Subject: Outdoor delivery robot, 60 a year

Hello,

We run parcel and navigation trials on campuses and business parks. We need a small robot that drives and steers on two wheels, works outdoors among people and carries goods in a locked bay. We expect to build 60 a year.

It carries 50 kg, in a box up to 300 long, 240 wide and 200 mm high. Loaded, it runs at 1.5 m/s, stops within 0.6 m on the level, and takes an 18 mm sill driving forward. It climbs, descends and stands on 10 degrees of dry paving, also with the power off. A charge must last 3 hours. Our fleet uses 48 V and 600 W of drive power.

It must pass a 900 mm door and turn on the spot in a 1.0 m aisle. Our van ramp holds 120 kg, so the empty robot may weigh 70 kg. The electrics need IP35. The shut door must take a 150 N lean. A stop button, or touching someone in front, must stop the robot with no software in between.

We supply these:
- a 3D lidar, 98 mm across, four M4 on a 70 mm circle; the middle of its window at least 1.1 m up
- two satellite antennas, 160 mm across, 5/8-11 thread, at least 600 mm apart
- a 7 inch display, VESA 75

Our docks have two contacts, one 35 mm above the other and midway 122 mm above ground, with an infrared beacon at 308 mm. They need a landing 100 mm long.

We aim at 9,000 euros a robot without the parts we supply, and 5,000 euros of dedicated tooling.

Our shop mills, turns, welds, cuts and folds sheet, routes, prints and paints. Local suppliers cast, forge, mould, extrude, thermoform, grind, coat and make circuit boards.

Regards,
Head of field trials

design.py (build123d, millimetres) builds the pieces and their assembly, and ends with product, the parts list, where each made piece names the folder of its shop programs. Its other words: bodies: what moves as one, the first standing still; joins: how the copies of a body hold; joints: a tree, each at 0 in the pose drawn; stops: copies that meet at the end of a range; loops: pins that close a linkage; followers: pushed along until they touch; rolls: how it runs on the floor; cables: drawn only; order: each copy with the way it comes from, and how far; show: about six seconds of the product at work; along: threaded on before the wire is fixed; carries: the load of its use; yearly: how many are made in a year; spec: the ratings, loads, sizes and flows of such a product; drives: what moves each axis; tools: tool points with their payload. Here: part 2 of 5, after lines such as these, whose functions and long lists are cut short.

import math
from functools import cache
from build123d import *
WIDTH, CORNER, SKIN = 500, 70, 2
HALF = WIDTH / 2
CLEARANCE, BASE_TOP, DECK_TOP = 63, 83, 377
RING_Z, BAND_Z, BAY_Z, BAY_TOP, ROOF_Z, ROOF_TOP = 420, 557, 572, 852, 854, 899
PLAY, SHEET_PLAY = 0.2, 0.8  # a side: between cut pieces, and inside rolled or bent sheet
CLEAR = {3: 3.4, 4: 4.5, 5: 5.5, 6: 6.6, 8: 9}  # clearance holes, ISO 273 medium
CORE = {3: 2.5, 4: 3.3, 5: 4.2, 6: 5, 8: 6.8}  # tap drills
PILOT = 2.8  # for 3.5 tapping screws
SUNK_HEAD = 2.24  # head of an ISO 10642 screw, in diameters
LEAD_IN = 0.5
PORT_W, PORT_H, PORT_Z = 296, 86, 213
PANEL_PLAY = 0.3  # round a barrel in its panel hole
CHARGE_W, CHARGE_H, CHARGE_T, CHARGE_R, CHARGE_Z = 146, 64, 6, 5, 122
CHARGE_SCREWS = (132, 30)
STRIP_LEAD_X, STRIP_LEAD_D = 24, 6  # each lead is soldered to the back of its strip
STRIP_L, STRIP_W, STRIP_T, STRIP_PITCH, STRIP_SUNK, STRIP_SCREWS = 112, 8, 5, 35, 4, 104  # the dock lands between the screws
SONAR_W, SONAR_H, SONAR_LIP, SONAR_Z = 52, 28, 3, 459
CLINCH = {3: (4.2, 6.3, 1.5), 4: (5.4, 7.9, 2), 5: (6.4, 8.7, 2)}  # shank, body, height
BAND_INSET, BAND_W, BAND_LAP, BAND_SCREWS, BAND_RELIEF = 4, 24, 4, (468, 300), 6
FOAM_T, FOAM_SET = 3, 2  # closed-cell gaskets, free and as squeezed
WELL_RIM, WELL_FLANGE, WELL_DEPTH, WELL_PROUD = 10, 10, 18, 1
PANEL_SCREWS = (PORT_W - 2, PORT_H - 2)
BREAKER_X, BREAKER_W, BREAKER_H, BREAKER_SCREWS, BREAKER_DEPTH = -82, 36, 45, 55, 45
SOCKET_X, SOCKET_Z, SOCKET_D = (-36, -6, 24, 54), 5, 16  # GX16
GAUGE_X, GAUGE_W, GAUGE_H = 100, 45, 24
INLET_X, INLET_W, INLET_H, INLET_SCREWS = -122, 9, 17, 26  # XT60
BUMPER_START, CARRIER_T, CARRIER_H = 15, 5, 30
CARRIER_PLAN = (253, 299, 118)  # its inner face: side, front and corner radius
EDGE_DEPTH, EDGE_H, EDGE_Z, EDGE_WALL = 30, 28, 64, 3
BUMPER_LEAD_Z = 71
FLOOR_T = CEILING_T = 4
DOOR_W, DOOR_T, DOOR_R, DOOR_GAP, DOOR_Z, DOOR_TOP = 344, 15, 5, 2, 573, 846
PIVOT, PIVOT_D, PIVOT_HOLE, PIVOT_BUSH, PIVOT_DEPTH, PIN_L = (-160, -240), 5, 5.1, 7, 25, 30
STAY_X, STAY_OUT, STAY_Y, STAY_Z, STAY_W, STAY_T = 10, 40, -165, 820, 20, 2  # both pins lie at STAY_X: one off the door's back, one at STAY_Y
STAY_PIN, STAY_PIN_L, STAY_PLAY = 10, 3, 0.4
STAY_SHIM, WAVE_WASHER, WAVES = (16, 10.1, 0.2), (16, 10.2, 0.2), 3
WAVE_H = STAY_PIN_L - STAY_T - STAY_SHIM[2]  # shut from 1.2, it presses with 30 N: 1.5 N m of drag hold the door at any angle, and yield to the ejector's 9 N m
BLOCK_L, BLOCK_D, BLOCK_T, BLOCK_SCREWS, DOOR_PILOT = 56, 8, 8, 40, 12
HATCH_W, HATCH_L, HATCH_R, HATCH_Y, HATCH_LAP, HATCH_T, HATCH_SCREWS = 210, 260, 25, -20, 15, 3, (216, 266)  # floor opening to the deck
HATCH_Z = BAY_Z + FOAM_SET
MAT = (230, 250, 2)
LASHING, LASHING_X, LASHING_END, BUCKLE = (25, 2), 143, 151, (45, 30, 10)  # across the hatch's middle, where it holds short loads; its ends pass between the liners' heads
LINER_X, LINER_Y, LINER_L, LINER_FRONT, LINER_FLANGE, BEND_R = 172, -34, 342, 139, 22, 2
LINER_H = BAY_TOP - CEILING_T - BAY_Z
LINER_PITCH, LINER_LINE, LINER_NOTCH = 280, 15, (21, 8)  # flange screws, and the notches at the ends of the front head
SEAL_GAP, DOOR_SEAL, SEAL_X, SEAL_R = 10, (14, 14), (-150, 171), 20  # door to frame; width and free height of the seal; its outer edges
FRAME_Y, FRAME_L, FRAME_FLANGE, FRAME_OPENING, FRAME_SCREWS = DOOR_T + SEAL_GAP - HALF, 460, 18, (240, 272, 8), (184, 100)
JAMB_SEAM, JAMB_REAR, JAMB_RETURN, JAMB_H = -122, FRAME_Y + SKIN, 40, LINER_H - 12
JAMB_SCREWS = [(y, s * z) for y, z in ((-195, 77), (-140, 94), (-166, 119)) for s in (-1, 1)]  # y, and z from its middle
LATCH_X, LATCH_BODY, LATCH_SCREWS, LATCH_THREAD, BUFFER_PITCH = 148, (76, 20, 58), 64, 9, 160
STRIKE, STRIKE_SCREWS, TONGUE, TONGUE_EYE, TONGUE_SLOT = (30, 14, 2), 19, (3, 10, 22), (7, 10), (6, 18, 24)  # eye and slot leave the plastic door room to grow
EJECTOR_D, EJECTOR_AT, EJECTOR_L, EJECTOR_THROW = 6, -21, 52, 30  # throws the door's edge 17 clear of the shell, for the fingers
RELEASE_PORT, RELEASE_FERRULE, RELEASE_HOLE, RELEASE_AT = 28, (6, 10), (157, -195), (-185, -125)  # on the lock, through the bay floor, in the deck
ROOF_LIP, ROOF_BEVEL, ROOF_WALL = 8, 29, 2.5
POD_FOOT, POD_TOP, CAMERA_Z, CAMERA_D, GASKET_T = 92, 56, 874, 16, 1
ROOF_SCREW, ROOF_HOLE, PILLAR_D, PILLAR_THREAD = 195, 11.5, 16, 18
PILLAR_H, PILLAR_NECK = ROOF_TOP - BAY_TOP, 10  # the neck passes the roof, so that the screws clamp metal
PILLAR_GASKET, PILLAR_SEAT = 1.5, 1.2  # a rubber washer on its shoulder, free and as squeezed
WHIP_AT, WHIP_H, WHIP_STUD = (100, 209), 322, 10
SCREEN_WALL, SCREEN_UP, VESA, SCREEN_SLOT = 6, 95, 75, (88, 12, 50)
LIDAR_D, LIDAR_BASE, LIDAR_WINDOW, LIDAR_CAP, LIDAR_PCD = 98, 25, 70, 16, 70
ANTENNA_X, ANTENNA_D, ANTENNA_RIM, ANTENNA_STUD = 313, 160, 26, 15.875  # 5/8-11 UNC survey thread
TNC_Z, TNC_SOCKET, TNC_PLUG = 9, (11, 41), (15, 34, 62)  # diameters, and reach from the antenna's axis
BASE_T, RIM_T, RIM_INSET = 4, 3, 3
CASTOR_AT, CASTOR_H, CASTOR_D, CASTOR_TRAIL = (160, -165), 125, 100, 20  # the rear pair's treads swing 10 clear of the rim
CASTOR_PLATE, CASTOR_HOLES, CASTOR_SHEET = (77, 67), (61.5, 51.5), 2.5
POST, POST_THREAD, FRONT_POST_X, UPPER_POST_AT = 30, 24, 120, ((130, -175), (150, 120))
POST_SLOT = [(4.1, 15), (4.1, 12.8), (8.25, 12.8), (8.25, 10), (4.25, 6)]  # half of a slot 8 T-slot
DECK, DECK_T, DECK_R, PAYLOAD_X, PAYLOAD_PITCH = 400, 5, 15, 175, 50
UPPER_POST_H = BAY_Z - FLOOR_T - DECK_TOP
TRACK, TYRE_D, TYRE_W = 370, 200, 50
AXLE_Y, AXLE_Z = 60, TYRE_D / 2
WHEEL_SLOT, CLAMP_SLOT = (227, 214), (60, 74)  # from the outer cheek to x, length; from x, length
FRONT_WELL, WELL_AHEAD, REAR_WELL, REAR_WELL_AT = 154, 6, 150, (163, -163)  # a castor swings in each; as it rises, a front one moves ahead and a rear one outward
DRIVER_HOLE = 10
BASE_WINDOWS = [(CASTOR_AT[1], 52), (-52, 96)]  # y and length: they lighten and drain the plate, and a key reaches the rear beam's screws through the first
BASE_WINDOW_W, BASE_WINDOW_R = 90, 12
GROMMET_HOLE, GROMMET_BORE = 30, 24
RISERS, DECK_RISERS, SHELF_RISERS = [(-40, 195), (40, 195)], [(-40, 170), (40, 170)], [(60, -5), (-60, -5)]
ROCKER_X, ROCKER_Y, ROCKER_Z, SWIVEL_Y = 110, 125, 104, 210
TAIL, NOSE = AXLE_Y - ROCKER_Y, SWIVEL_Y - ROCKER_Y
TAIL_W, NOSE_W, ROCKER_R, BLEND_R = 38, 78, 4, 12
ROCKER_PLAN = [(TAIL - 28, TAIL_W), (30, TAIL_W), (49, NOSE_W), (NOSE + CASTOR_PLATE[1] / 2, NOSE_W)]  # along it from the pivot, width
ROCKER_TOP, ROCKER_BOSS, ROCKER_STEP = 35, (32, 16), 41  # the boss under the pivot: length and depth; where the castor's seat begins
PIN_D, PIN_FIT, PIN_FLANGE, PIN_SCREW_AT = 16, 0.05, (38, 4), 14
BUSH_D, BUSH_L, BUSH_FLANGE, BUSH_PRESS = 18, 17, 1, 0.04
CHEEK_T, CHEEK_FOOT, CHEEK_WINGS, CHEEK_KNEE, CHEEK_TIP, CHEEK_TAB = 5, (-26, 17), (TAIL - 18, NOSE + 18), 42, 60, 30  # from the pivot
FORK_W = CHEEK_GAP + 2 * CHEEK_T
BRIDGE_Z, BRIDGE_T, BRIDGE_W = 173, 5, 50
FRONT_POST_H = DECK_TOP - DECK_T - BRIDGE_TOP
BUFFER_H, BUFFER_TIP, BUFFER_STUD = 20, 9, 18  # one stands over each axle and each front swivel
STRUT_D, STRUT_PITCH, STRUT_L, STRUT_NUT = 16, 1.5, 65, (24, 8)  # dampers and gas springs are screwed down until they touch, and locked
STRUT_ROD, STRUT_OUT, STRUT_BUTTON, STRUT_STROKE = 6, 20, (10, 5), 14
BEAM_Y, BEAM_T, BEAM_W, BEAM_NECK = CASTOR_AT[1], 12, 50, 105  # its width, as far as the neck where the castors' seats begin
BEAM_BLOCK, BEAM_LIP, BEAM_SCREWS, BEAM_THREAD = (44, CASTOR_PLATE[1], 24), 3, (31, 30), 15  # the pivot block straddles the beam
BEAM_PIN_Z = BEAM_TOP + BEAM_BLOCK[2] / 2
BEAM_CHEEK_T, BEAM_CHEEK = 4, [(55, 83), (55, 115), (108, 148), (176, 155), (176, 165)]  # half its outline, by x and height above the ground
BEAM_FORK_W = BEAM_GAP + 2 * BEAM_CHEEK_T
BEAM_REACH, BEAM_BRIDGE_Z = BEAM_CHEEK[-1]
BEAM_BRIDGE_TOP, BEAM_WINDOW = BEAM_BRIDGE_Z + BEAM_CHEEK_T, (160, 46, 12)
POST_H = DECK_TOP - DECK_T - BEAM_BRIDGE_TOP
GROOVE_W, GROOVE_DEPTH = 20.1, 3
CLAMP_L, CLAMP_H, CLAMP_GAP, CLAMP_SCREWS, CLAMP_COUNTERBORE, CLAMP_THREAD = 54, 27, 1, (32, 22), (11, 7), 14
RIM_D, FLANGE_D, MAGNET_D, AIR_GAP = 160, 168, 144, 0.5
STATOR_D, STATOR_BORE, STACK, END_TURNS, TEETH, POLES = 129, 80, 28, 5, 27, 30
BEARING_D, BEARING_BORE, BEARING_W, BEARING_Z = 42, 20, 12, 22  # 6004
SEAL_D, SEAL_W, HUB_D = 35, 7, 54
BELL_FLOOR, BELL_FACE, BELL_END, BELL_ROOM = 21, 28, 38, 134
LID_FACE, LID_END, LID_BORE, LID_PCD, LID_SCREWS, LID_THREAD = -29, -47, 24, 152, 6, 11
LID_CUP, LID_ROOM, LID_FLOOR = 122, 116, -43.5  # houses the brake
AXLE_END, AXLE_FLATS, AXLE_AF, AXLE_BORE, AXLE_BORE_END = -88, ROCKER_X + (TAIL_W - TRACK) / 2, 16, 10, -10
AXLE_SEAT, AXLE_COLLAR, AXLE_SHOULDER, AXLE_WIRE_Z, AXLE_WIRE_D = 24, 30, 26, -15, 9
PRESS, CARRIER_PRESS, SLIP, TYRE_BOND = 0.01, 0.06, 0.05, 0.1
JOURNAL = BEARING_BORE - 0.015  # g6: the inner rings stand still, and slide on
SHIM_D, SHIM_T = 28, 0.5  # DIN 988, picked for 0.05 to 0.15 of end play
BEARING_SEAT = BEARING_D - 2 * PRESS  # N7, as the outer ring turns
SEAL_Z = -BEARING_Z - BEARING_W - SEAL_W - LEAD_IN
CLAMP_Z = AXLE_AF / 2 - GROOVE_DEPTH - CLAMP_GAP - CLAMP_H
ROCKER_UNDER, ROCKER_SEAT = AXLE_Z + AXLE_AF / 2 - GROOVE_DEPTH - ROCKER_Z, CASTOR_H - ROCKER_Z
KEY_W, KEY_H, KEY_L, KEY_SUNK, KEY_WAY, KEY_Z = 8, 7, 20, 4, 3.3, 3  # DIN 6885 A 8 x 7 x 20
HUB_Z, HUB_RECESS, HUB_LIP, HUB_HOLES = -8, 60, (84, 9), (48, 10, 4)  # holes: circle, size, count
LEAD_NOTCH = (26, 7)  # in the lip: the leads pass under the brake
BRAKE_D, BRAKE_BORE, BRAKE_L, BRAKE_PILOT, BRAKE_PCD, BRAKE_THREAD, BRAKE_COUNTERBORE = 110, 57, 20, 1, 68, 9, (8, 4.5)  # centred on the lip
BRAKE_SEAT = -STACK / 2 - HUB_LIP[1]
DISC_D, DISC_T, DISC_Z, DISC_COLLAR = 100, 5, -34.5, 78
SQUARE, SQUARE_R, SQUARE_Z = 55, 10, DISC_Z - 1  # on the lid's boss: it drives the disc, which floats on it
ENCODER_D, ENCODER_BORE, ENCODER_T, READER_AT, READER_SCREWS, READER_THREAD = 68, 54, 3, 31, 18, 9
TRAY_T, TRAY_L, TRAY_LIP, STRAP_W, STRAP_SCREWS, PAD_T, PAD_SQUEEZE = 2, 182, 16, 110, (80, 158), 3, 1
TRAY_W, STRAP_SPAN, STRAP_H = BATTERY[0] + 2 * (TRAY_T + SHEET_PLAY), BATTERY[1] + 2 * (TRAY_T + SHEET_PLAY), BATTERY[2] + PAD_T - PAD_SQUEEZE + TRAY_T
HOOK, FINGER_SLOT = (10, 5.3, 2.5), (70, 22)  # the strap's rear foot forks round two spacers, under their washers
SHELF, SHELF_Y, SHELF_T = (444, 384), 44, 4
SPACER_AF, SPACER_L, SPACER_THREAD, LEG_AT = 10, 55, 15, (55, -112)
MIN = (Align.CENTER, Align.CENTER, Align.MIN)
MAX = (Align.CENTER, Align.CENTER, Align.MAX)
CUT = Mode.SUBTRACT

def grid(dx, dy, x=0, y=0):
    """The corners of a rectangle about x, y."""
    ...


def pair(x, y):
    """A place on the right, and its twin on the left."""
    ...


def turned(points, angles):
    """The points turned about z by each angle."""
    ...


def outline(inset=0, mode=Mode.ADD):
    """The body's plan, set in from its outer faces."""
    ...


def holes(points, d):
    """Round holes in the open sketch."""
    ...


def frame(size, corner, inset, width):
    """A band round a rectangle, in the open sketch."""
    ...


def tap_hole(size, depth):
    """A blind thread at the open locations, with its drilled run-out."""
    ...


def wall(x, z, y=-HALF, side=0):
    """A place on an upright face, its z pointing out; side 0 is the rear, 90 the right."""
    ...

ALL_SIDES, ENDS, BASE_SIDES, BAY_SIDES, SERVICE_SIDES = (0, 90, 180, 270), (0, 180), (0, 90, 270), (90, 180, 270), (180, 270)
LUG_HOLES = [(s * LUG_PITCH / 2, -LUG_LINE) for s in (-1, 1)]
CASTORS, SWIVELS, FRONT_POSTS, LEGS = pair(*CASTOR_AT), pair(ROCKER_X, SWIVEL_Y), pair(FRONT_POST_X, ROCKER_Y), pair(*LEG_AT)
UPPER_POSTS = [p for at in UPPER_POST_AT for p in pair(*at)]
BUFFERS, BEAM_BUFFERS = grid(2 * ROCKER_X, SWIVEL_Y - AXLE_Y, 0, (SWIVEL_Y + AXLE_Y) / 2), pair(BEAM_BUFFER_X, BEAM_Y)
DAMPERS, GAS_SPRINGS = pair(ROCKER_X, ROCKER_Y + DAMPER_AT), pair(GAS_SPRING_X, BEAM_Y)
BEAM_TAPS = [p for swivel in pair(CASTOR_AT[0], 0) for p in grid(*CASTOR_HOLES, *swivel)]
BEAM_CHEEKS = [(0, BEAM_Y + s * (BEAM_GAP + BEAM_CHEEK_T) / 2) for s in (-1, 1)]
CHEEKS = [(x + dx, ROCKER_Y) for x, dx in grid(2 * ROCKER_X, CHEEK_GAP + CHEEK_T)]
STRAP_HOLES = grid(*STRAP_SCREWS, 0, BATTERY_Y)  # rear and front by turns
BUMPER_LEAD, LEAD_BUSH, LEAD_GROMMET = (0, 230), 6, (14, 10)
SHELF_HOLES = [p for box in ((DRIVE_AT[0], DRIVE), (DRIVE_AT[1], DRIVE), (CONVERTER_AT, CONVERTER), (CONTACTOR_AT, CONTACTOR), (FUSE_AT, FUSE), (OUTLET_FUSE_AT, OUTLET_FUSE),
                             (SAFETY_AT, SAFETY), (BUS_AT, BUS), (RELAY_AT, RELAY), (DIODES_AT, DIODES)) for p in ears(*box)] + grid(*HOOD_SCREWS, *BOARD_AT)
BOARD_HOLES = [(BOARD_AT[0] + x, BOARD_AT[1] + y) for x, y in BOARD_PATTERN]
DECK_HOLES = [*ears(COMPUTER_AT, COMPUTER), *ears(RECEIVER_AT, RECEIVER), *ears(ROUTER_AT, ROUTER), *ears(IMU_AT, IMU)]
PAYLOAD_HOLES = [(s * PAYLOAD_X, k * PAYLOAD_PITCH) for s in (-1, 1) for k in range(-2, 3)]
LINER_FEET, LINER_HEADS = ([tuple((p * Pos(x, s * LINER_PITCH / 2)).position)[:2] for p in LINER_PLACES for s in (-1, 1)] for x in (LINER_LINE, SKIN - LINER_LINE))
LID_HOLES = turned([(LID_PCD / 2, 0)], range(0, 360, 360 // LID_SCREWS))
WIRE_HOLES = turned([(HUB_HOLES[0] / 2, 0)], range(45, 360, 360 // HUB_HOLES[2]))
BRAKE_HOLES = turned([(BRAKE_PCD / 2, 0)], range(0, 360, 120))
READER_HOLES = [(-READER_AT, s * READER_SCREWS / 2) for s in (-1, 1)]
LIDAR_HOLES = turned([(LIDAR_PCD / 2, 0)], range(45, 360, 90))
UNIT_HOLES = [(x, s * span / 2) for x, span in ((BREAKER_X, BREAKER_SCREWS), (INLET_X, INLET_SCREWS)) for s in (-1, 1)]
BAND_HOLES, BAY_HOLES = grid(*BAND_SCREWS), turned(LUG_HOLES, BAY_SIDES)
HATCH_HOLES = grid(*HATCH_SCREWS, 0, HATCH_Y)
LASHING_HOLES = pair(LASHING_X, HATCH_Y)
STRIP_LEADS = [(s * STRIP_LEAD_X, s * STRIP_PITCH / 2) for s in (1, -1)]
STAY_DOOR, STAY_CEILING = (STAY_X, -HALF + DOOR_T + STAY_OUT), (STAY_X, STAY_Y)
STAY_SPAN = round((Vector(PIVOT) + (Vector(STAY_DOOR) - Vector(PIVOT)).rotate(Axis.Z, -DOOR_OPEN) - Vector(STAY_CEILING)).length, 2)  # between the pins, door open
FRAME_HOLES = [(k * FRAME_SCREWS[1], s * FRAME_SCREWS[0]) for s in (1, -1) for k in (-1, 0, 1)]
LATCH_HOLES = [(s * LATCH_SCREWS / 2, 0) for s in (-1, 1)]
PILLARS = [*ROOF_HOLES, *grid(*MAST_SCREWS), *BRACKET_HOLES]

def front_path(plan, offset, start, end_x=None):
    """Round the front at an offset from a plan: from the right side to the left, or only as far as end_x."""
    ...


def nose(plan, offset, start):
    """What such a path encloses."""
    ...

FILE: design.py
def make_bumper_carrier():
    """Goes on from the rim round the front, and backs the whole height of the safety edge."""
    outer, inner = nose(CARRIER_PLAN, CARRIER_T, BUMPER_START), nose(CARRIER_PLAN, 0, BUMPER_START)
    with BuildPart() as carrier:
        with BuildSketch():
            add(outer)
            add(inner, mode=CUT)
        extrude(amount=CARRIER_H)
        with Locations(wall(0, BUMPER_LEAD_Z - CLEARANCE, -CARRIER_PLAN[1] - CARRIER_T, 180)):
            Hole(LEAD_BUSH / 2, CARRIER_T)
    return carrier.part


def make_safety_edge():
    back = CARRIER_PLAN[0] + CARRIER_T
    path = front_path(CARRIER_PLAN, CARRIER_T, BUMPER_START + 5)
    with BuildPart() as edge:
        with BuildSketch(Plane.XZ.offset(-BUMPER_START - 5)) as section:
            with Locations((back + EDGE_DEPTH / 2, EDGE_H / 2)):
                Rectangle(EDGE_DEPTH, EDGE_H)
            fillet(section.vertices().group_by(Axis.X)[-1], 8)
        sweep(path=path)
        with BuildSketch(Plane.XZ.offset(-BUMPER_START - 5 - EDGE_WALL)):  # the switching chamber, shut at its ends
            with Locations((back + EDGE_DEPTH / 2 + 1, EDGE_H / 2)):
                RectangleRounded(EDGE_DEPTH - 2 * EDGE_WALL - 2, EDGE_H - 2 * EDGE_WALL, 5)
        sweep(path=front_path(CARRIER_PLAN, CARRIER_T, BUMPER_START + 5 + EDGE_WALL), mode=CUT)
    return edge.part


def make_rim():
    with BuildPart() as rim:
        with BuildSketch():
            outline(RIM_INSET)
            outline(RIM_INSET + RIM_T, CUT)
        extrude(amount=BASE_TOP - CLEARANCE)
        split(bisect_by=Plane.XZ.offset(-BUMPER_START))
    return rim.part


def make_port_well():
    """Bonded behind the shell; z points out from the port panel's face."""
    with BuildPart() as well:
        with BuildSketch():
            RectangleRounded(PORT_W + 2 * WELL_FLANGE, PORT_H + 2 * WELL_FLANGE, 6)
        extrude(amount=WELL_DEPTH)
        with BuildSketch():
            RectangleRounded(PORT_W - 4 * PLAY, PORT_H - 4 * PLAY, 2)
        extrude(amount=WELL_DEPTH + SKIN + WELL_PROUD)
        with BuildSketch():
            RectangleRounded(PORT_W - 2 * WELL_RIM, PORT_H - 2 * WELL_RIM, 3)
        extrude(amount=2 * WELL_DEPTH, mode=CUT)
        chamfer(well.faces().sort_by(Axis.Z)[-1].edges(), 0.8)
        with Locations(*grid(*PANEL_SCREWS)):
            Cylinder(PILOT / 2, 13, align=MIN, mode=CUT)
    return well.part


def make_port_panel():
    with BuildPart() as panel:
        with BuildSketch():
            RectangleRounded(PORT_W + WELL_FLANGE, PORT_H + WELL_FLANGE, 4)
            holes(grid(*PANEL_SCREWS), 4)
            holes([(x, SOCKET_Z) for x in SOCKET_X], SOCKET_D + PANEL_PLAY)
            holes(UNIT_HOLES, CLEAR[3])
            for x, w, h in ((BREAKER_X, BREAKER_W, BREAKER_H), (GAUGE_X, GAUGE_W, GAUGE_H), (INLET_X, INLET_W, INLET_H)):
                with Locations((x, 0)):
                    RectangleRounded(w + PANEL_PLAY, h + PANEL_PLAY, 1, mode=CUT)
        extrude(amount=SKIN)
    return panel.part


def make_strip_carrier():
    with BuildPart() as carrier:
        with BuildSketch():
            RectangleRounded(CHARGE_W, CHARGE_H, CHARGE_R)
            holes(grid(STRIP_SCREWS, STRIP_PITCH), CLEAR[3])
            holes(STRIP_LEADS, STRIP_LEAD_D)
        extrude(amount=CHARGE_T)
        with BuildSketch(Plane.XY.offset(CHARGE_T)):
            with GridLocations(0, STRIP_PITCH, 1, 2):
                SlotOverall(STRIP_L + PANEL_PLAY, STRIP_W + PANEL_PLAY)
        extrude(amount=-STRIP_SUNK, mode=CUT)
        with Locations(*[(x, y, CHARGE_T) for x, y in grid(*CHARGE_SCREWS)]):
            CounterSinkHole(CLEAR[3] / 2, 3 * SUNK_HEAD / 2, CHARGE_T, 90)
    return carrier.part


def make_charging_strip():
    with BuildPart() as strip:
        with BuildSketch():
            SlotOverall(STRIP_L, STRIP_W)
            holes([(s * STRIP_SCREWS / 2, 0) for s in (-1, 1)], 3)
        extrude(amount=STRIP_T)
    return strip.part


# ---------------------------------------------------------------- bought sensors on the outside


def lathed(*points):
    """A solid of revolution about z from (radius, z) corners."""
    with BuildPart() as body:
        with BuildSketch(Plane.XZ):
            with BuildLine():
                Polyline(*points, close=True)
            make_face()
        revolve(axis=Axis.Z)
    return body.part


def make_lidar_base():
    with BuildPart() as base:
        Cylinder(LIDAR_D / 2, LIDAR_BASE, align=MIN)
        chamfer(base.edges().filter_by(GeomType.CIRCLE), 1)
        Cylinder(6, 10, align=MAX)  # gland of its fixed lead
        with Locations(*LIDAR_HOLES):
            Cylinder(2, 10, align=MIN, mode=CUT)
    return base.part


def make_lidar_window():
    with BuildPart() as window:
        with Locations((0, 0, LIDAR_BASE)):
            Cylinder(LIDAR_D / 2 - 1, LIDAR_WINDOW, align=MIN)
    return window.part


def make_lidar_cap():
    with BuildPart() as cap:
        with Locations((0, 0, LIDAR_BASE + LIDAR_WINDOW)):
            Cylinder(LIDAR_D / 2, LIDAR_CAP, align=MIN)
        fillet(cap.edges().sort_by(Axis.Z)[-1], 5)
    return cap.part


def make_antenna_base():
    r = ANTENNA_D / 2 - 3
    dish = lathed((ANTENNA_STUD / 2, 0), (30, 0), (32, 18), (r - 4, ANTENNA_RIM - 4), (r, ANTENNA_RIM), (0, ANTENNA_RIM), (0, 21), (ANTENNA_STUD / 2, 21))
    with BuildPart() as base:
        add(dish)
        with Locations(Location((-ANTENNA_STUD, 0, TNC_Z), (0, -90, 0))):
            Cylinder(TNC_SOCKET[0] / 2, TNC_SOCKET[1] - ANTENNA_STUD, align=MIN)  # TNC socket, 7/16-28
    return base.part


def make_antenna_plug():
    """A straight TNC plug with its boot; z is the reach from the antenna's axis."""
    (socket, mouth), (d, start, end) = TNC_SOCKET, TNC_PLUG
    return lathed((0, mouth), (socket / 2, mouth), (socket / 2, start), (d / 2, start), (d / 2, mouth + 6), (5, mouth + 7), (3, end), (0, end))


def make_antenna_stud():
    return lathed((3, 0), (ANTENNA_STUD / 2, 0), (ANTENNA_STUD / 2, 16), (ANTENNA_STUD / 2 - 1, 17), (3, 17))


def make_antenna_dome():
    r = ANTENNA_D / 2 - 3
    with BuildPart() as dome:
        with BuildSketch(Plane.XZ.shift_origin((0, 0, ANTENNA_RIM))):
            with BuildLine():
                Polyline((0, 27), (0, 0), (r, 0), (r, 7))
                TangentArc((0, 27), (r, 7), tangent=(1, 0))
            make_face()
        revolve(axis=Axis.Z)
    return dome.part


def make_antenna_guard():
    with BuildPart() as guard:
        with Locations((0, 0, ANTENNA_RIM - 1)):
            Cylinder(ANTENNA_D / 2, 7, align=MIN)
            fillet(guard.edges().filter_by(GeomType.CIRCLE), 2.5)
            Cylinder(ANTENNA_D / 2 - 3, 7, align=MIN, mode=CUT)
    return guard.part


def make_whip():
    coil = 110
    return lathed((0, -14), (WHIP_STUD / 2, -14), (WHIP_STUD / 2, 0), (9, 0), (9, 6), (4, 22), (1.2, 26), (1.2, coil), (3.5, coil + 2), (3.5, coil + 40), (1.2, coil + 42),
                  (1.2, WHIP_H - 10), (2.5, WHIP_H - 9), (2.5, WHIP_H - 1), (1.5, WHIP_H), (0, WHIP_H))


def make_eye():
    """A round sensor in an M16 barrel, with a bezel and a domed lens."""
    with BuildPart() as eye:
        Cylinder(9.5, 4, align=MIN)
        fillet(eye.edges().sort_by(Axis.Z)[-1], 1.5)
        Cylinder(CAMERA_D / 2, 22, align=MAX)
        with Locations((0, 0, 2.5)):
            Cylinder(6, 2, align=MIN, mode=CUT)
        with Locations((0, 0, -2)):
            Sphere(6.5)
    return eye.part


def barbs(height):
    """Two spring clips on the open part, which catch behind the panel."""
    with BuildSketch(Plane.YZ) as clips:
        for s in (-1, 1):
            Polygon(*[(s * height / 2, -SKIN - 0.1), (s * height / 2, -7), (s * (height / 2 + 0.75), -SKIN - 0.1)][::s], align=None)
    extrude(Plane.YZ * clips.sketch_local, amount=6, both=True)


def make_sonar():
    w, h = SONAR_W - 2 * SONAR_LIP, SONAR_H - 2 * SONAR_LIP
    with BuildPart() as sonar:
        with BuildSketch():
            SlotOverall(SONAR_W, SONAR_H)
        extrude(amount=2.5)
        fillet(sonar.faces().sort_by(Axis.Z)[-1].edges(), 1)
        with BuildSketch():
            SlotOverall(w, h)
        extrude(amount=-22)
        with BuildSketch(Plane.XY.offset(2.5)):  # the two transducers
            with GridLocations(w - h, 0, 2, 1):
                Circle(9)
                Circle(7, mode=CUT)
        extrude(amount=-1.2, mode=CUT)
        barbs(h)
    return sonar.part


def make_display():
    with BuildPart() as display:
        with BuildSketch():
            RectangleRounded(190, 116, 6)
        extrude(amount=30)
        with Locations((0, 0, 30)):
            Box(156, 90, 1, align=MAX, mode=CUT)
        with Locations(*grid(VESA, VESA)):
            Cylinder(2, 9, align=MIN, mode=CUT)
    return display.part


# ---------------------------------------------------------------- bay


def folded(corners, thickness, length):
    """Sheet bent along y, from the x, z corners of its middle line."""
    with BuildPart() as sheet:
        with BuildSketch(Plane.XZ):
            with BuildLine():
                FilletPolyline(*corners, radius=BEND_R + thickness / 2)
            trace(line_width=thickness)
        extrude(amount=length / 2, both=True)
    return sheet.part


def liner_wall(hand):
    """A Z-section: the foot points to +x, the head to -x. hand is 1 or -1 for a side wall, which takes a jamb, and 0 for the front."""
    section = folded([(LINER_FLANGE, SKIN / 2), (SKIN / 2, SKIN / 2), (SKIN / 2, LINER_H - SKIN / 2), (SKIN - LINER_FLANGE, LINER_H - SKIN / 2)], SKIN, LINER_L)
    with BuildPart() as liner:
        add(section)
        for x, z in ((LINER_LINE, SKIN), (SKIN - LINER_LINE, LINER_H)):
            with Locations(*[(x, s * LINER_PITCH / 2, z) for s in (-1, 1)]):
                Hole(CLEAR[4] / 2, SKIN)
        if not hand:
            with Locations(*[(0, s * (LINER_L - LINER_NOTCH[0]) / 2, LINER_H) for s in (-1, 1)]):
                Box(2 * LINER_FLANGE, *LINER_NOTCH, align=MAX, mode=CUT)
        else:
            with Locations(*[Location((0, hand * (y - LINER_Y), LINER_H / 2 + z), (0, 90, 0)) for y, z in JAMB_SCREWS]):
                Hole(PILOT / 2, SKIN)
    return liner.part


def make_right_liner():
    return liner_wall(1)


def make_left_liner():
    return liner_wall(-1)


def make_front_liner():
    return liner_wall(0)


def make_jamb():
    """Laps the liner and carries the door frame. z runs forward from its return, y up."""
    section = folded([(-SKIN / 2, JAMB_SEAM - JAMB_REAR), (-SKIN / 2, SKIN / 2), (JAMB_RETURN, SKIN / 2)], SKIN, JAMB_H)
    with BuildPart() as jamb:
        add(section)
        with Locations(*[Location((0, z, y - JAMB_REAR), (0, 90, 0)) for y, z in JAMB_SCREWS]):
            Hole(2, SKIN)
        with Locations(*[(y - LINER_X, x, SKIN) for x, y in FRAME_HOLES if y > 0]):
            Hole(PILOT / 2, SKIN)
    return jamb.part


def frame_openings():
    """Everything cut in the door frame's face: x runs up it, y to the right."""
    with BuildSketch() as openings:
        RectangleRounded(*FRAME_OPENING)
        with Locations(*FRAME_HOLES):
            Circle(2)
        with Locations((0, LATCH_X)):
            RectangleRounded(*TONGUE_SLOT[:2], 1)
            with Locations((EJECTOR_AT, 0)):
                Circle(EJECTOR_D / 2 + 1)
            with Locations(*LATCH_HOLES):
                Circle(CLEAR[4] / 2)
    return openings.sketch


def make_door_frame():
    """A channel right across the bay, bedded in sealant on floor, ceiling and corners. The door shuts on its seal and buffers; its lower rail is the sill."""
    x, openings = (LINER_H - SKIN) / 2, frame_openings()
    section = folded([(-x, FRAME_FLANGE), (-x, SKIN / 2), (x, SKIN / 2), (x, FRAME_FLANGE)], SKIN, FRAME_L)
    with BuildPart() as channel:
        add(section)
        extrude(openings, amount=SKIN, mode=CUT)
    return channel.part


def make_door_seal():
    with BuildPart() as seal:
        with BuildSketch():
            with Locations((0, sum(SEAL_X) / 2)):
                frame((FRAME_OPENING[0] + 2 * DOOR_SEAL[0], SEAL_X[1] - SEAL_X[0]), SEAL_R, 0, DOOR_SEAL[0])
        extrude(amount=-DOOR_SEAL[1])
        fillet(seal.edges().group_by(Axis.Z)[0], 4)
    return seal.part


def make_door_buffer():
    return lathed((0, 0), (8, 0), (6.7, -SEAL_GAP), (0, -SEAL_GAP))


def make_bay_floor():
    with BuildPart() as floor:
        with BuildSketch():
            outline(BAND_INSET)
            holes(UPPER_POSTS, CLEAR[8])
            holes([*LINER_FEET, *BAY_HOLES, *BAND_HOLES, *HATCH_HOLES], 4)
            with Locations((0, HATCH_Y)):
                RectangleRounded(HATCH_W, HATCH_L, HATCH_R, mode=CUT)
            holes([PIVOT], PIVOT_BUSH)
            holes(RISERS, GROMMET_HOLE)
            holes([RELEASE_HOLE], LEAD_GROMMET[0])
            holes(LASHING_HOLES, 5)
        extrude(amount=FLOOR_T)
    return floor.part


def make_floor_hatch():
    with BuildPart() as hatch:
        with BuildSketch():
            RectangleRounded(HATCH_W + 2 * HATCH_LAP, HATCH_L + 2 * HATCH_LAP, HATCH_LAP)
        extrude(amount=HATCH_T)
        with Locations(*[(x, y, HATCH_T) for x, y in grid(*HATCH_SCREWS)]):
            CounterSinkHole(CLEAR[4] / 2, 4 * SUNK_HEAD / 2, HATCH_T, 90)
    return hatch.part


def make_hatch_gasket():
    with BuildPart() as gasket:
        with BuildSketch():
            RectangleRounded(HATCH_W + 2 * HATCH_LAP, HATCH_L + 2 * HATCH_LAP, HATCH_LAP)
            RectangleRounded(HATCH_W, HATCH_L, HATCH_R, mode=CUT)
            holes(grid(*HATCH_SCREWS), CLEAR[4])
        extrude(amount=FOAM_T)
    return gasket.part


def make_floor_mat():
    with BuildPart() as mat:
        Box(*MAT, align=MIN)
    return mat.part


def make_load_strap():
    """As it lies across the empty floor, pulled tight; its tail is left out."""
    (width, thickness), foot, step = LASHING, LASHING_X - 13, LASHING_X - 25
    low, high = thickness / 2, HATCH_Z + HATCH_T + MAT[2] - BAY_Z + thickness / 2
    section = folded([(-LASHING_END, low), (-foot, low), (-step, high), (step, high), (foot, low), (LASHING_END, low)], thickness, width)
    with BuildPart() as strap:
        add(section)
        with Locations((LASHING_X, 0), (-LASHING_X, 0)):
            Hole(CLEAR[5] / 2)
        with Locations((step / 2, 0, high + thickness / 2)):
            Box(*BUCKLE, align=MIN)
    return strap.part


def make_door_stay():
    """Turns on the door's pin at the origin; the end of its slot meets the ceiling's pin when the door is open."""
    near, far = STAY_Y - STAY_DOOR[1] - STAY_PIN / 2, STAY_SPAN - STAY_PLAY / 2
    with BuildPart() as stay:
        with BuildSketch():
            SlotCenterPoint((0, far / 2), (0, far), STAY_W)
            SlotCenterPoint((0, (near + far) / 2), (0, far), STAY_PIN + STAY_PLAY, mode=CUT)
            holes([(0, 0)], STAY_PIN + STAY_PLAY)
        extrude(amount=STAY_T)
    return stay.part


def make_wave_washer():
    outer, inner, thickness = WAVE_WASHER
    wave, angles = (WAVE_H - thickness) / 2, [math.radians(a) for a in range(0, 360, 10)]
    rims = [Edge.make_spline([(d / 2 * math.cos(a), d / 2 * math.sin(a), wave + wave * math.cos(WAVES * a)) for a in angles], periodic=True) for d in (inner, outer)]
    with BuildPart() as washer:
        extrude(Face.make_surface_from_curves(*rims), amount=thickness, dir=(0, 0, 1))
    return washer.part


def make_stay_block():
    """Its back lies on the door, at y = 0."""
    with BuildPart() as block:
        with BuildSketch():
            Rectangle(BLOCK_L, BLOCK_D, align=(Align.CENTER, Align.MIN))
            Rectangle(STAY_W, STAY_OUT, align=(Align.CENTER, Align.MIN))
            with Locations((0, STAY_OUT)):
                Circle(STAY_W / 2)
                Circle(2.5, mode=CUT)
        extrude(amount=BLOCK_T)
        with Locations(*[Location((s * BLOCK_SCREWS / 2, 0, BLOCK_T / 2), (90, 0, 0)) for s in (-1, 1)]):
            Hole(2, BLOCK_D)
    return block.part


def make_ceiling():
    """Its tongue is the lintel over the door."""
    with BuildPart() as ceiling:
        with BuildSketch():
            outline(SKIN + SHEET_PLAY)
            with Locations((0, -HALF)):
                Rectangle(DOOR_W + 2 * (DOOR_GAP - SHEET_PLAY), 2 * SKIN, align=(Align.CENTER, Align.MIN))
            holes(PILLARS, CLEAR[6])
            holes(LINER_HEADS, CLINCH[4][0])
            holes([STAY_CEILING], CLINCH[5][0])
            holes([PIVOT], PIVOT_BUSH)
            holes(RISERS, GROMMET_HOLE)
        extrude(amount=CEILING_T)
    return ceiling.part


def tapped_bar(d, length, size, depth, bore):
    """A round bar with broken ends, a bore right through and a thread in each end."""
    with BuildPart() as bar:
        Cylinder(d / 2, length, align=MIN)
        chamfer(bar.edges().filter_by(GeomType.CIRCLE), LEAD_IN)
        Hole(bore / 2)
        with Locations(Pos(0, 0, length), Rot(180, 0, 0)):
            tap_hole(size, depth)
    return bar.part


def make_pillar():
    bar = tapped_bar(PILLAR_D, PILLAR_H, 6, PILLAR_THREAD, CORE[6])
    with BuildPart() as pillar:
        add(bar)
        with BuildSketch(Plane.XY.offset(PILLAR_H)):
            Circle(PILLAR_D)
            Circle(PILLAR_NECK / 2, mode=CUT)
        extrude(amount=-ROOF_WALL - PILLAR_SEAT, mode=CUT)
    return pillar.part


# ---------------------------------------------------------------- chassis


def tab_slots():
    """The slots that locate the four cheeks, in the open sketch."""
    with Locations(*[(x, y + sum(CHEEK_FOOT) / 2) for x, y in CHEEKS]):
        Rectangle(CHEEK_T + 2 * PLAY, CHEEK_TAB + 2 * PLAY, mode=CUT)


def beam_tab_slots():
    """Those for the two cheeks of the rear beam."""
    with Locations(*BEAM_CHEEKS):
        Rectangle(CHEEK_TAB + 2 * PLAY, BEAM_CHEEK_T + 2 * PLAY, mode=CUT)


def make_base_plate():
    front, cheek = nose(CARRIER_PLAN, -PLAY, BUMPER_START + PLAY), ROCKER_X + FORK_W / 2
    with BuildPart() as plate:
        with BuildSketch():
            outline(RIM_INSET + RIM_T + PLAY)
            add(front)
            with Locations(*pair((cheek + WHEEL_SLOT[0]) / 2, AXLE_Y)):
                RectangleRounded(WHEEL_SLOT[0] - cheek, WHEEL_SLOT[1], 10, mode=CUT)
            with Locations(*pair((CLAMP_SLOT[0] + TRACK / 2) / 2, AXLE_Y)):
                RectangleRounded(TRACK / 2 - CLAMP_SLOT[0], CLAMP_SLOT[1], 5, mode=CUT)
            for y, length in BASE_WINDOWS:
                with Locations((0, y)):
                    RectangleRounded(BASE_WINDOW_W, length, BASE_WINDOW_R, mode=CUT)
            tab_slots()
            beam_tab_slots()
            holes(pair(ROCKER_X, SWIVEL_Y + WELL_AHEAD), FRONT_WELL)
            holes(pair(*REAR_WELL_AT), REAR_WELL)
            holes(FRONT_POSTS, DRIVER_HOLE)
            holes(LEGS, CLEAR[6])
            holes(turned(LUG_HOLES, BASE_SIDES), CLEAR[4])
            holes([BUMPER_LEAD], LEAD_GROMMET[0])
        extrude(amount=BASE_T)
    return plate.part


def post_section():
    slot = [*POST_SLOT, *[(-x, y) for x, y in POST_SLOT[::-1]]]
    with BuildSketch() as section:
        RectangleRounded(POST, POST, 2)
        with PolarLocations(0, 4):
            Polygon(*slot[::-1], align=None, mode=CUT)
        Circle(CORE[8] / 2, mode=CUT)
    return section.sketch


def post(length):
    section = post_section()
    with BuildPart() as bar:
        extrude(section, amount=length, dir=(0, 0, 1))
        with Locations(Pos(0, 0, length), Rot(180, 0, 0)):
            tap_hole(8, POST_THREAD)
    return bar.part


def make_post():
    return post(POST_H)


def make_front_post():
    return post(FRONT_POST_H)


def make_upper_post():
    return post(UPPER_POST_H)


def make_deck():
    with BuildPart() as deck:
        with BuildSketch():
            RectangleRounded(DECK, DECK, DECK_R)
            holes([*CASTORS, *FRONT_POSTS, *UPPER_POSTS], CLEAR[8])
            holes(PAYLOAD_HOLES, 6)  # payload face: M6 at 50 pitch
            holes(DECK_HOLES, 4)
            holes([RELEASE_AT], 8)
            holes(DECK_RISERS, GROMMET_HOLE)
        extrude(amount=DECK_T)
    return deck.part


def make_shelf():
    """Carries battery, drives and power parts above the running gear, level with the service openings."""
    with BuildPart() as shelf:
        with BuildSketch():
            with Locations((0, SHELF_Y)):
                RectangleRounded(*SHELF, DECK_R)
            with Locations(*FRONT_POSTS):
                RectangleRounded(POST + 2, POST + 2, 2, mode=CUT)
            holes([*BUFFERS, *LEGS], CLEAR[6])
            holes(SHELF_RISERS, GROMMET_HOLE)
            holes(STRAP_HOLES, 5)
            holes(SHELF_HOLES, 4)
            holes(BOARD_HOLES, 3)
        extrude(amount=SHELF_T)
    return shelf.part

def make_spacer(length):
    with BuildPart() as spacer:
        with BuildSketch():
            RegularPolygon(SPACER_AF / 2, 6, major_radius=False)
        extrude(amount=length)
        with Locations(Pos(0, 0, length), Rot(180, 0, 0)):
            tap_hole(6, SPACER_THREAD)
    return spacer.part


def make_battery_tray():
    x = (TRAY_W - TRAY_T) / 2
    section = folded([(-x, TRAY_LIP), (-x, TRAY_T / 2), (x, TRAY_T / 2), (x, TRAY_LIP)], TRAY_T, TRAY_L)
    with BuildPart() as tray:
        add(section)
        with Locations(*grid(*STRAP_SCREWS)):
            Hole(CLEAR[5] / 2)
    return tray.part


def make_battery_strap():
    """Its front foot, at +x, is screwed down; the rear one is forked. Pulled by its finger slot, it draws the battery out."""
    x, foot, top = (STRAP_SPAN - TRAY_T) / 2, TRAY_T / 2, STRAP_H - TRAY_T / 2
    section = folded([(-TRAY_L / 2, foot), (-x, foot), (-x, top), (x, top), (x, foot), (TRAY_L / 2, foot)], TRAY_T, STRAP_W)
    with BuildPart() as strap:
        add(section)
        with BuildSketch():
            with Locations(*grid(*STRAP_SCREWS[::-1])[:2]):
                Circle(CLEAR[5] / 2)
            with Locations(*grid(TRAY_L, STRAP_SCREWS[0])[2:]):
                SlotCenterToCenter(TRAY_L - STRAP_SCREWS[1], HOOK[0] + 2 * PLAY)
        extrude(amount=TRAY_T, mode=CUT)
        with BuildSketch(Plane.YZ.offset(STRAP_SPAN / 2)):
            with Locations((0, STRAP_H / 2)):
                SlotOverall(*FINGER_SLOT)
        extrude(amount=-TRAY_T, mode=CUT)
    return strap.part


# ---------------------------------------------------------------- suspension


def make_cheek():
    """Stands on the base plate and carries the bridge, with a tab in each. x runs forward from the pivot, y up."""
    (rear, front), (tail, head), foot, top = CHEEK_FOOT, CHEEK_WINGS, BASE_TOP - ROCKER_Z, BRIDGE_Z - ROCKER_Z
    with BuildPart() as cheek:
        with BuildSketch():
            Polygon((rear, foot), (front, foot), (front, CHEEK_KNEE), (head, CHEEK_TIP), (head, top), (tail, top), (tail, CHEEK_TIP), (rear, CHEEK_KNEE), align=None)
            with Locations(((rear + front) / 2, foot - BASE_T)):
                Rectangle(CHEEK_TAB, BASE_T + top - foot + BRIDGE_T, align=(Align.CENTER, Align.MIN))
            holes([(0, 0)], PIN_D)
            holes([(0, PIN_SCREW_AT)], 5)
        extrude(amount=CHEEK_T)
    return cheek.part


def make_bridge():
    """Ties the four cheeks together, and takes the front posts, the dampers and the bump stops."""
    with BuildPart() as bridge:
        with BuildSketch():
            with Locations(*pair(ROCKER_X, ROCKER_Y + sum(CHEEK_WINGS) / 2)):
                RectangleRounded(FORK_W, CHEEK_WINGS[1] - CHEEK_WINGS[0], ROCKER_R)
            with Locations((0, ROCKER_Y)):
                Rectangle(2 * ROCKER_X, BRIDGE_W)
            tab_slots()
            holes(FRONT_POSTS, CLEAR[8])
            holes(BUFFERS, CLEAR[6])
            holes(DAMPERS, STRUT_D)
        extrude(amount=BRIDGE_T)
    return bridge.part


def hub_faces(width):
    """Both ends of a pivot's bore along y, pointing out."""
    return [Location((0, s * width / 2, 0), (-90 * s, 0, 0)) for s in (-1, 1)]


def rocker_plan():
    side = [(x, -width / 2) for x, width in ROCKER_PLAN]
    with BuildSketch() as plan:
        Polygon(*side, *[(x, -y) for x, y in side[::-1]], align=None)
        fillet([v for corners in plan.vertices().group_by(Axis.X)[1:-1] for v in corners], BLEND_R)
        fillet([v for k in (0, -1) for v in plan.vertices().group_by(Axis.X)[k]], ROCKER_R)
    return plan.sketch


def make_rocker():
    """x runs forward from the pivot, whose axis is y. The axle is clamped under its tail, the castor is screwed under its nose."""
    plan, (boss, depth), length = rocker_plan(), ROCKER_BOSS, ROCKER_PLAN[-1][0]
    with BuildPart() as rocker:
        extrude(Pos(0, 0, -depth) * plan, amount=depth + ROCKER_TOP, dir=(0, 0, 1))
        with BuildSketch(Plane.XZ):
            Polygon((-length, -depth), (-boss / 2, -depth), (-boss / 2, ROCKER_UNDER), (-length, ROCKER_UNDER), align=None)
            Polygon((boss / 2, -depth), (length, -depth), (length, ROCKER_SEAT), (ROCKER_STEP, ROCKER_SEAT), (ROCKER_STEP, ROCKER_UNDER), (boss / 2, ROCKER_UNDER), align=None)
        extrude(amount=NOSE_W, both=True, mode=CUT)
        with Locations((TAIL, 0, ROCKER_UNDER)):
            Box(GROOVE_W, TAIL_W, GROOVE_DEPTH, align=MIN, mode=CUT)
        with Locations(*hub_faces(TAIL_W)):
            CounterSinkHole(BUSH_D / 2, BUSH_D / 2 + LEAD_IN, TAIL_W, 90)
        with Locations(*[Location((x, y, ROCKER_UNDER), (180, 0, 0)) for x, y in grid(*CLAMP_SCREWS, TAIL)]):
            tap_hole(6, CLAMP_THREAD)
        with Locations(*grid(*CASTOR_HOLES[::-1], NOSE)):
            Hole(4)
    return rocker.part


def pin_outside(length):
    """From its tip to the back of its flange."""
    r, (flange, thickness) = (PIN_D - PIN_FIT) / 2, PIN_FLANGE
    return [(r - 1, length), (r, length - 2), (r, 0), (flange / 2, 0), (flange / 2, -thickness)]


def flanged_pin(length):
    """A screw through its flange keeps it in, and from turning."""
    blank = lathed((0, length), *pin_outside(length), (0, -PIN_FLANGE[1]))
    with BuildPart() as pin:
        add(blank)
        with Locations((0, PIN_SCREW_AT, 0)):
            Hole(CLEAR[5] / 2)
    return pin.part


def make_rocker_pin():
    return flanged_pin(FORK_W)


def make_beam_pin():
    return flanged_pin(BEAM_FORK_W)


def make_beam_cheek():
    """Stands across the base plate and carries the rear bridge, with a tab in each. x runs across from the pivot, y up."""
    side = [(x, z - BEAM_PIN_Z) for x, z in BEAM_CHEEK]
    with BuildPart() as cheek:
        with BuildSketch():
            Polygon(*side, *[(-x, y) for x, y in side[::-1]], align=None)
            with Locations((0, BASE_TOP - BASE_T - BEAM_PIN_Z)):
                Rectangle(CHEEK_TAB, BEAM_BRIDGE_TOP - BASE_TOP + BASE_T, align=(Align.CENTER, Align.MIN))
            holes([(0, 0)], PIN_D)
            holes([(0, -PIN_SCREW_AT)], 5)
        extrude(amount=BEAM_CHEEK_T)
    return cheek.part


def make_beam_bridge():
    """Ties the beam's cheeks together, and takes the rear posts, the gas springs and the bump stops."""
    with BuildPart() as bridge:
        with BuildSketch():
            with Locations((0, BEAM_Y)):
                RectangleRounded(2 * BEAM_REACH, BEAM_FORK_W, ROCKER_R)
                RectangleRounded(*BEAM_WINDOW, mode=CUT)
            beam_tab_slots()
            holes(CASTORS, CLEAR[8])
            holes(BEAM_BUFFERS, 6)
            holes(GAS_SPRINGS, STRUT_D)
        extrude(amount=BEAM_CHEEK_T)
    return bridge.part


def make_rear_beam():
    """A castor is screwed under each end, and the pivot block on its middle."""
    (length, width), x = CASTOR_PLATE, CASTOR_AT[0]
    quarter = [(BEAM_NECK, BEAM_W / 2), (x - length / 2, width / 2), (x + length / 2, width / 2)]
    side = [*[(-u, -v) for u, v in quarter[::-1]], *[(u, -v) for u, v in quarter]]
    with BuildPart() as beam:
        with BuildSketch() as plan:
            Polygon(*side, *[(u, -v) for u, v in side[::-1]], align=None)
            fillet([v for corners in plan.vertices().group_by(Axis.X)[1:-1] for v in corners], BLEND_R)
            fillet([v for k in (0, -1) for v in plan.vertices().group_by(Axis.X)[k]], ROCKER_R)
            holes(BEAM_TAPS, 8)
            holes(grid(*BEAM_SCREWS), CLEAR[6])
        extrude(amount=BEAM_T)
    return beam.part


def make_beam_block():
    """About the pivot, whose axis is y."""
    width, length, height = BEAM_BLOCK
    with BuildPart() as block:
        with BuildSketch(Plane.XY.offset(height / 2)):
            RectangleRounded(width, length, ROCKER_R)
        extrude(amount=-height - BEAM_LIP)
        with Locations((0, 0, -height / 2)):
            Box(width, BEAM_W + 2 * PLAY, BEAM_LIP, align=MAX, mode=CUT)
        with Locations(*hub_faces(length)):
            CounterSinkHole(BUSH_D / 2, BUSH_D / 2 + LEAD_IN, length, 90)
        with Locations(*[Location((x, y, -height / 2), (180, 0, 0)) for x, y in grid(*BEAM_SCREWS)]):
            tap_hole(6, BEAM_THREAD)
    return block.part


def make_strut():
    """The threaded case of a damper or a gas spring; z runs up from the tip of its rod."""
    r, bore, top = STRUT_D / 2, (STRUT_ROD + SLIP) / 2, STRUT_OUT + STRUT_L
    room = 2 * STRUT_OUT + STRUT_STROKE
    return keyed(lathed((bore, STRUT_OUT), (r - 1, STRUT_OUT), (r, STRUT_OUT + 1), (r, top - 1), (r - 1, top), (0, top), (0, room), (bore, room)), top, 6, 5)


def make_strut_rod():
    with BuildPart() as rod:
        Cylinder(STRUT_BUTTON[0] / 2, STRUT_BUTTON[1], align=MIN)
        fillet(rod.edges().sort_by(Axis.Z)[0], STRUT_BUTTON[1] - 1)
        Cylinder(STRUT_ROD / 2, 2 * STRUT_OUT, align=MIN)
    return rod.part


def make_axle_clamp():
    """Stands a gap short of the rocker, so that its screws squeeze the axle's flats."""
    with BuildPart() as clamp:
        with BuildSketch(Plane.XY.offset(CLAMP_Z)):
            RectangleRounded(CLAMP_L, TAIL_W, ROCKER_R)
        extrude(amount=CLAMP_H)
        with Locations((0, 0, -AXLE_AF / 2)):
            Box(GROOVE_W, TAIL_W, AXLE_AF, align=MIN, mode=CUT)
        with Locations(*[Location((x, y, CLAMP_Z), (180, 0, 0)) for x, y in grid(*CLAMP_SCREWS)]):
            CounterBoreHole(CLEAR[6] / 2, CLAMP_COUNTERBORE[0] / 2, CLAMP_COUNTERBORE[1])
    return clamp.part


def sleeve(outer, inner, length, edge=0):
    with BuildPart() as tube:
        Cylinder(outer / 2, length, align=MIN)
        Hole(inner / 2)
        if edge:
            chamfer(tube.edges().filter_by(GeomType.CIRCLE), edge)
    return tube.part


def make_bump_stop():
    return lathed((0, BUFFER_STUD), (3, BUFFER_STUD), (3, 0), (12.5, 0), (12.5, -5), (BUFFER_TIP, -BUFFER_H), (0, -BUFFER_H))


def make_bush(bore, outer, length, flange):
    end = BUSH_FLANGE - length
    return lathed((bore / 2, BUSH_FLANGE), (flange / 2, BUSH_FLANGE), (flange / 2, 0), (outer / 2, 0), (outer / 2, end + 0.8), (outer / 2 - 0.4, end), (bore / 2, end))


# ---------------------------------------------------------------- hub motor


def axle_outside():
    """From the clamped end to the outer bearing."""
    shank, seat, hub, end = (BEARING_BORE - SLIP) / 2, JOURNAL / 2, (AXLE_SEAT + CARRIER_PRESS) / 2, BEARING_Z + BEARING_W
    return [(shank - 1, AXLE_END), (shank, AXLE_END + 2), (shank, -end), (seat, -end), (seat, SHIM_T - BEARING_Z), (AXLE_SHOULDER / 2, SHIM_T - BEARING_Z),
            (AXLE_SHOULDER / 2, 2 - BEARING_Z), (AXLE_COLLAR / 2, 2 - BEARING_Z), (AXLE_COLLAR / 2, HUB_Z), (hub, HUB_Z), (hub, BEARING_Z - LEAD_IN),
            (hub - LEAD_IN, BEARING_Z), (seat, BEARING_Z), (seat, end - 1), (seat - 1, end)]


def make_axle():
    blank = lathed(*axle_outside(), (0, BEARING_Z + BEARING_W), (0, AXLE_BORE_END + 0.3 * AXLE_BORE), (AXLE_BORE / 2, AXLE_BORE_END), (AXLE_BORE / 2, AXLE_END))
    with BuildPart() as axle:
        add(blank)
        with Locations(*[(s * AXLE_AF, 0, AXLE_FLATS) for s in (-1, 1)]):
            Box(AXLE_AF, AXLE_COLLAR, AXLE_FLATS - AXLE_END, align=MAX, mode=CUT)
        with BuildSketch(Plane.YZ.offset(AXLE_SEAT / 2 - KEY_SUNK)):
            with Locations((0, KEY_Z)):
                SlotOverall(KEY_L, KEY_W, rotation=90)
        extrude(amount=KEY_H, mode=CUT)
        with Locations(Location((0, 0, AXLE_WIRE_Z), (0, -90, 0))):
            Cylinder(AXLE_WIRE_D / 2, AXLE_COLLAR, align=MIN, mode=CUT)
    return axle.part


def bell_inside():
    """From the mouth to the floor behind the bearing."""
    m, b, end = MAGNET_D / 2, BEARING_SEAT / 2, BEARING_Z + BEARING_W
    return [(m + LEAD_IN, -TYRE_W / 2), (m, LEAD_IN - TYRE_W / 2), (m, STACK / 2), (BELL_ROOM / 2, STACK / 2), (BELL_ROOM / 2, BELL_FLOOR), (ENCODER_D / 2, BELL_FLOOR),
            (ENCODER_D / 2, BEARING_Z), (b + LEAD_IN, BEARING_Z), (b, BEARING_Z + LEAD_IN), (b, end), (SEAL_D / 2, end), (SEAL_D / 2, end + 1.5)]


def bell_outside():
    """From the mouth over the tyre's seat to the hub."""
    return [(RIM_D / 2 - 1, -TYRE_W / 2), (RIM_D / 2, 1 - TYRE_W / 2), (RIM_D / 2, TYRE_W / 2), (FLANGE_D / 2, TYRE_W / 2), (FLANGE_D / 2, BELL_FACE - LEAD_IN),
            (FLANGE_D / 2 - LEAD_IN, BELL_FACE), (HUB_D / 2 + 6, BELL_FACE), (HUB_D / 2, BELL_END)]


def make_bell():
    blank = lathed(*bell_outside(), (0, BELL_END), (0, bell_inside()[-1][1]), *bell_inside()[::-1])
    with BuildPart() as bell:
        add(blank)
        with Locations(*[Location((x, y, -TYRE_W / 2), (180, 0, 0)) for x, y in LID_HOLES]):
            tap_hole(4, LID_THREAD)
    return bell.part


def lid_inside():
    """From the motor's side: bearing seat, seal seat and the lip that keeps the seal in."""
    b, end = BEARING_SEAT / 2, -BEARING_Z - BEARING_W
    return [(b + LEAD_IN, -BEARING_Z), (b, -BEARING_Z - LEAD_IN), (b, end), (SEAL_D / 2 + LEAD_IN, end), (SEAL_D / 2, end - LEAD_IN), (SEAL_D / 2, SEAL_Z),
            (LID_BORE / 2, SEAL_Z), (LID_BORE / 2, LID_END)]


def lid_outside():
    """From the spigot over the flange to the cup."""
    spigot = (MAGNET_D - SLIP) / 2
    return [(spigot - LEAD_IN, -BEARING_Z), (spigot, -BEARING_Z - LEAD_IN), (spigot, -TYRE_W / 2), (FLANGE_D / 2, -TYRE_W / 2), (FLANGE_D / 2, LID_FACE + LEAD_IN),
            (FLANGE_D / 2 - LEAD_IN, LID_FACE), (LID_CUP / 2 + 2, LID_FACE), (LID_CUP / 2, LID_FACE - 2), (LID_CUP / 2, LID_END + 1), (LID_CUP / 2 - 1, LID_END)]


def make_motor_lid():
    blank = lathed(*lid_outside(), *lid_inside()[::-1])
    with BuildPart() as lid:
        add(blank)
        with BuildSketch(Plane.XY.offset(SQUARE_Z)):
            Circle(LID_ROOM / 2)
            Circle(HUB_D / 2, mode=CUT)
        extrude(amount=-BEARING_Z - SQUARE_Z, mode=CUT)
        with BuildSketch(Plane.XY.offset(SQUARE_Z)):
            Circle(LID_ROOM / 2)
            RectangleRounded(SQUARE, SQUARE, SQUARE_R, mode=CUT)
        extrude(amount=LID_FLOOR - SQUARE_Z, mode=CUT)
        with Locations(*[(x, y, -TYRE_W / 2) for x, y in LID_HOLES]):
            Hole(CLEAR[4] / 2)
    return lid.part


def carrier_outside():
    r, lip = (STATOR_BORE - SLIP) / 2, HUB_LIP[0] / 2
    return [(r - LEAD_IN, STACK / 2), (r, STACK / 2 - LEAD_IN), (r, -STACK / 2), (lip, -STACK / 2), (lip, BRAKE_SEAT)]


def carrier_inside():
    r = AXLE_SEAT / 2
    return [(HUB_RECESS / 2, BRAKE_SEAT), (HUB_RECESS / 2, HUB_Z), (r + LEAD_IN, HUB_Z), (r, HUB_Z + LEAD_IN), (r, STACK / 2)]


def make_stator_carrier():
    blank = lathed(*carrier_outside(), *carrier_inside())
    with BuildPart() as carrier:
        add(blank)
        Box(AXLE_SEAT / 2 + KEY_WAY, KEY_W, STACK, align=(Align.MIN, Align.CENTER, Align.CENTER), mode=CUT)
        with Locations(*WIRE_HOLES):
            Hole(HUB_HOLES[1] / 2)
        with Locations(*[(x, y, STACK / 2) for x, y in READER_HOLES]):
            tap_hole(3, READER_THREAD)
        with Locations(*[(x, y, STACK / 2) for x, y in BRAKE_HOLES]):
            CounterBoreHole(CLEAR[4] / 2, BRAKE_COUNTERBORE[0] / 2, BRAKE_COUNTERBORE[1])
        with Locations((0, 0, BRAKE_SEAT)):
            Box(HUB_LIP[0], *LEAD_NOTCH, align=(Align.MAX, Align.CENTER, Align.MIN), mode=CUT)
    return carrier.part


def make_brake():
    r, bore, pilot, back, room = BRAKE_D / 2, BRAKE_BORE / 2, (HUB_LIP[0] + SLIP) / 2, BRAKE_SEAT + BRAKE_PILOT, DISC_D / 2 + 1
    mouth, plate = DISC_COLLAR / 2 + 1, DISC_Z - DISC_T
    case = lathed((bore, BRAKE_SEAT), (pilot, BRAKE_SEAT), (pilot, back - 0.3), (pilot + 0.3, back), (r, back), (r, back - BRAKE_L), (mouth, back - BRAKE_L), (mouth, plate),
                  (room, plate), (room, DISC_Z), (bore, DISC_Z))
    with BuildPart() as brake:
        add(case)
        with Locations(*[(x, y, BRAKE_SEAT) for x, y in BRAKE_HOLES]):
            Cylinder(2, BRAKE_THREAD, align=MAX, mode=CUT)
    return brake.part
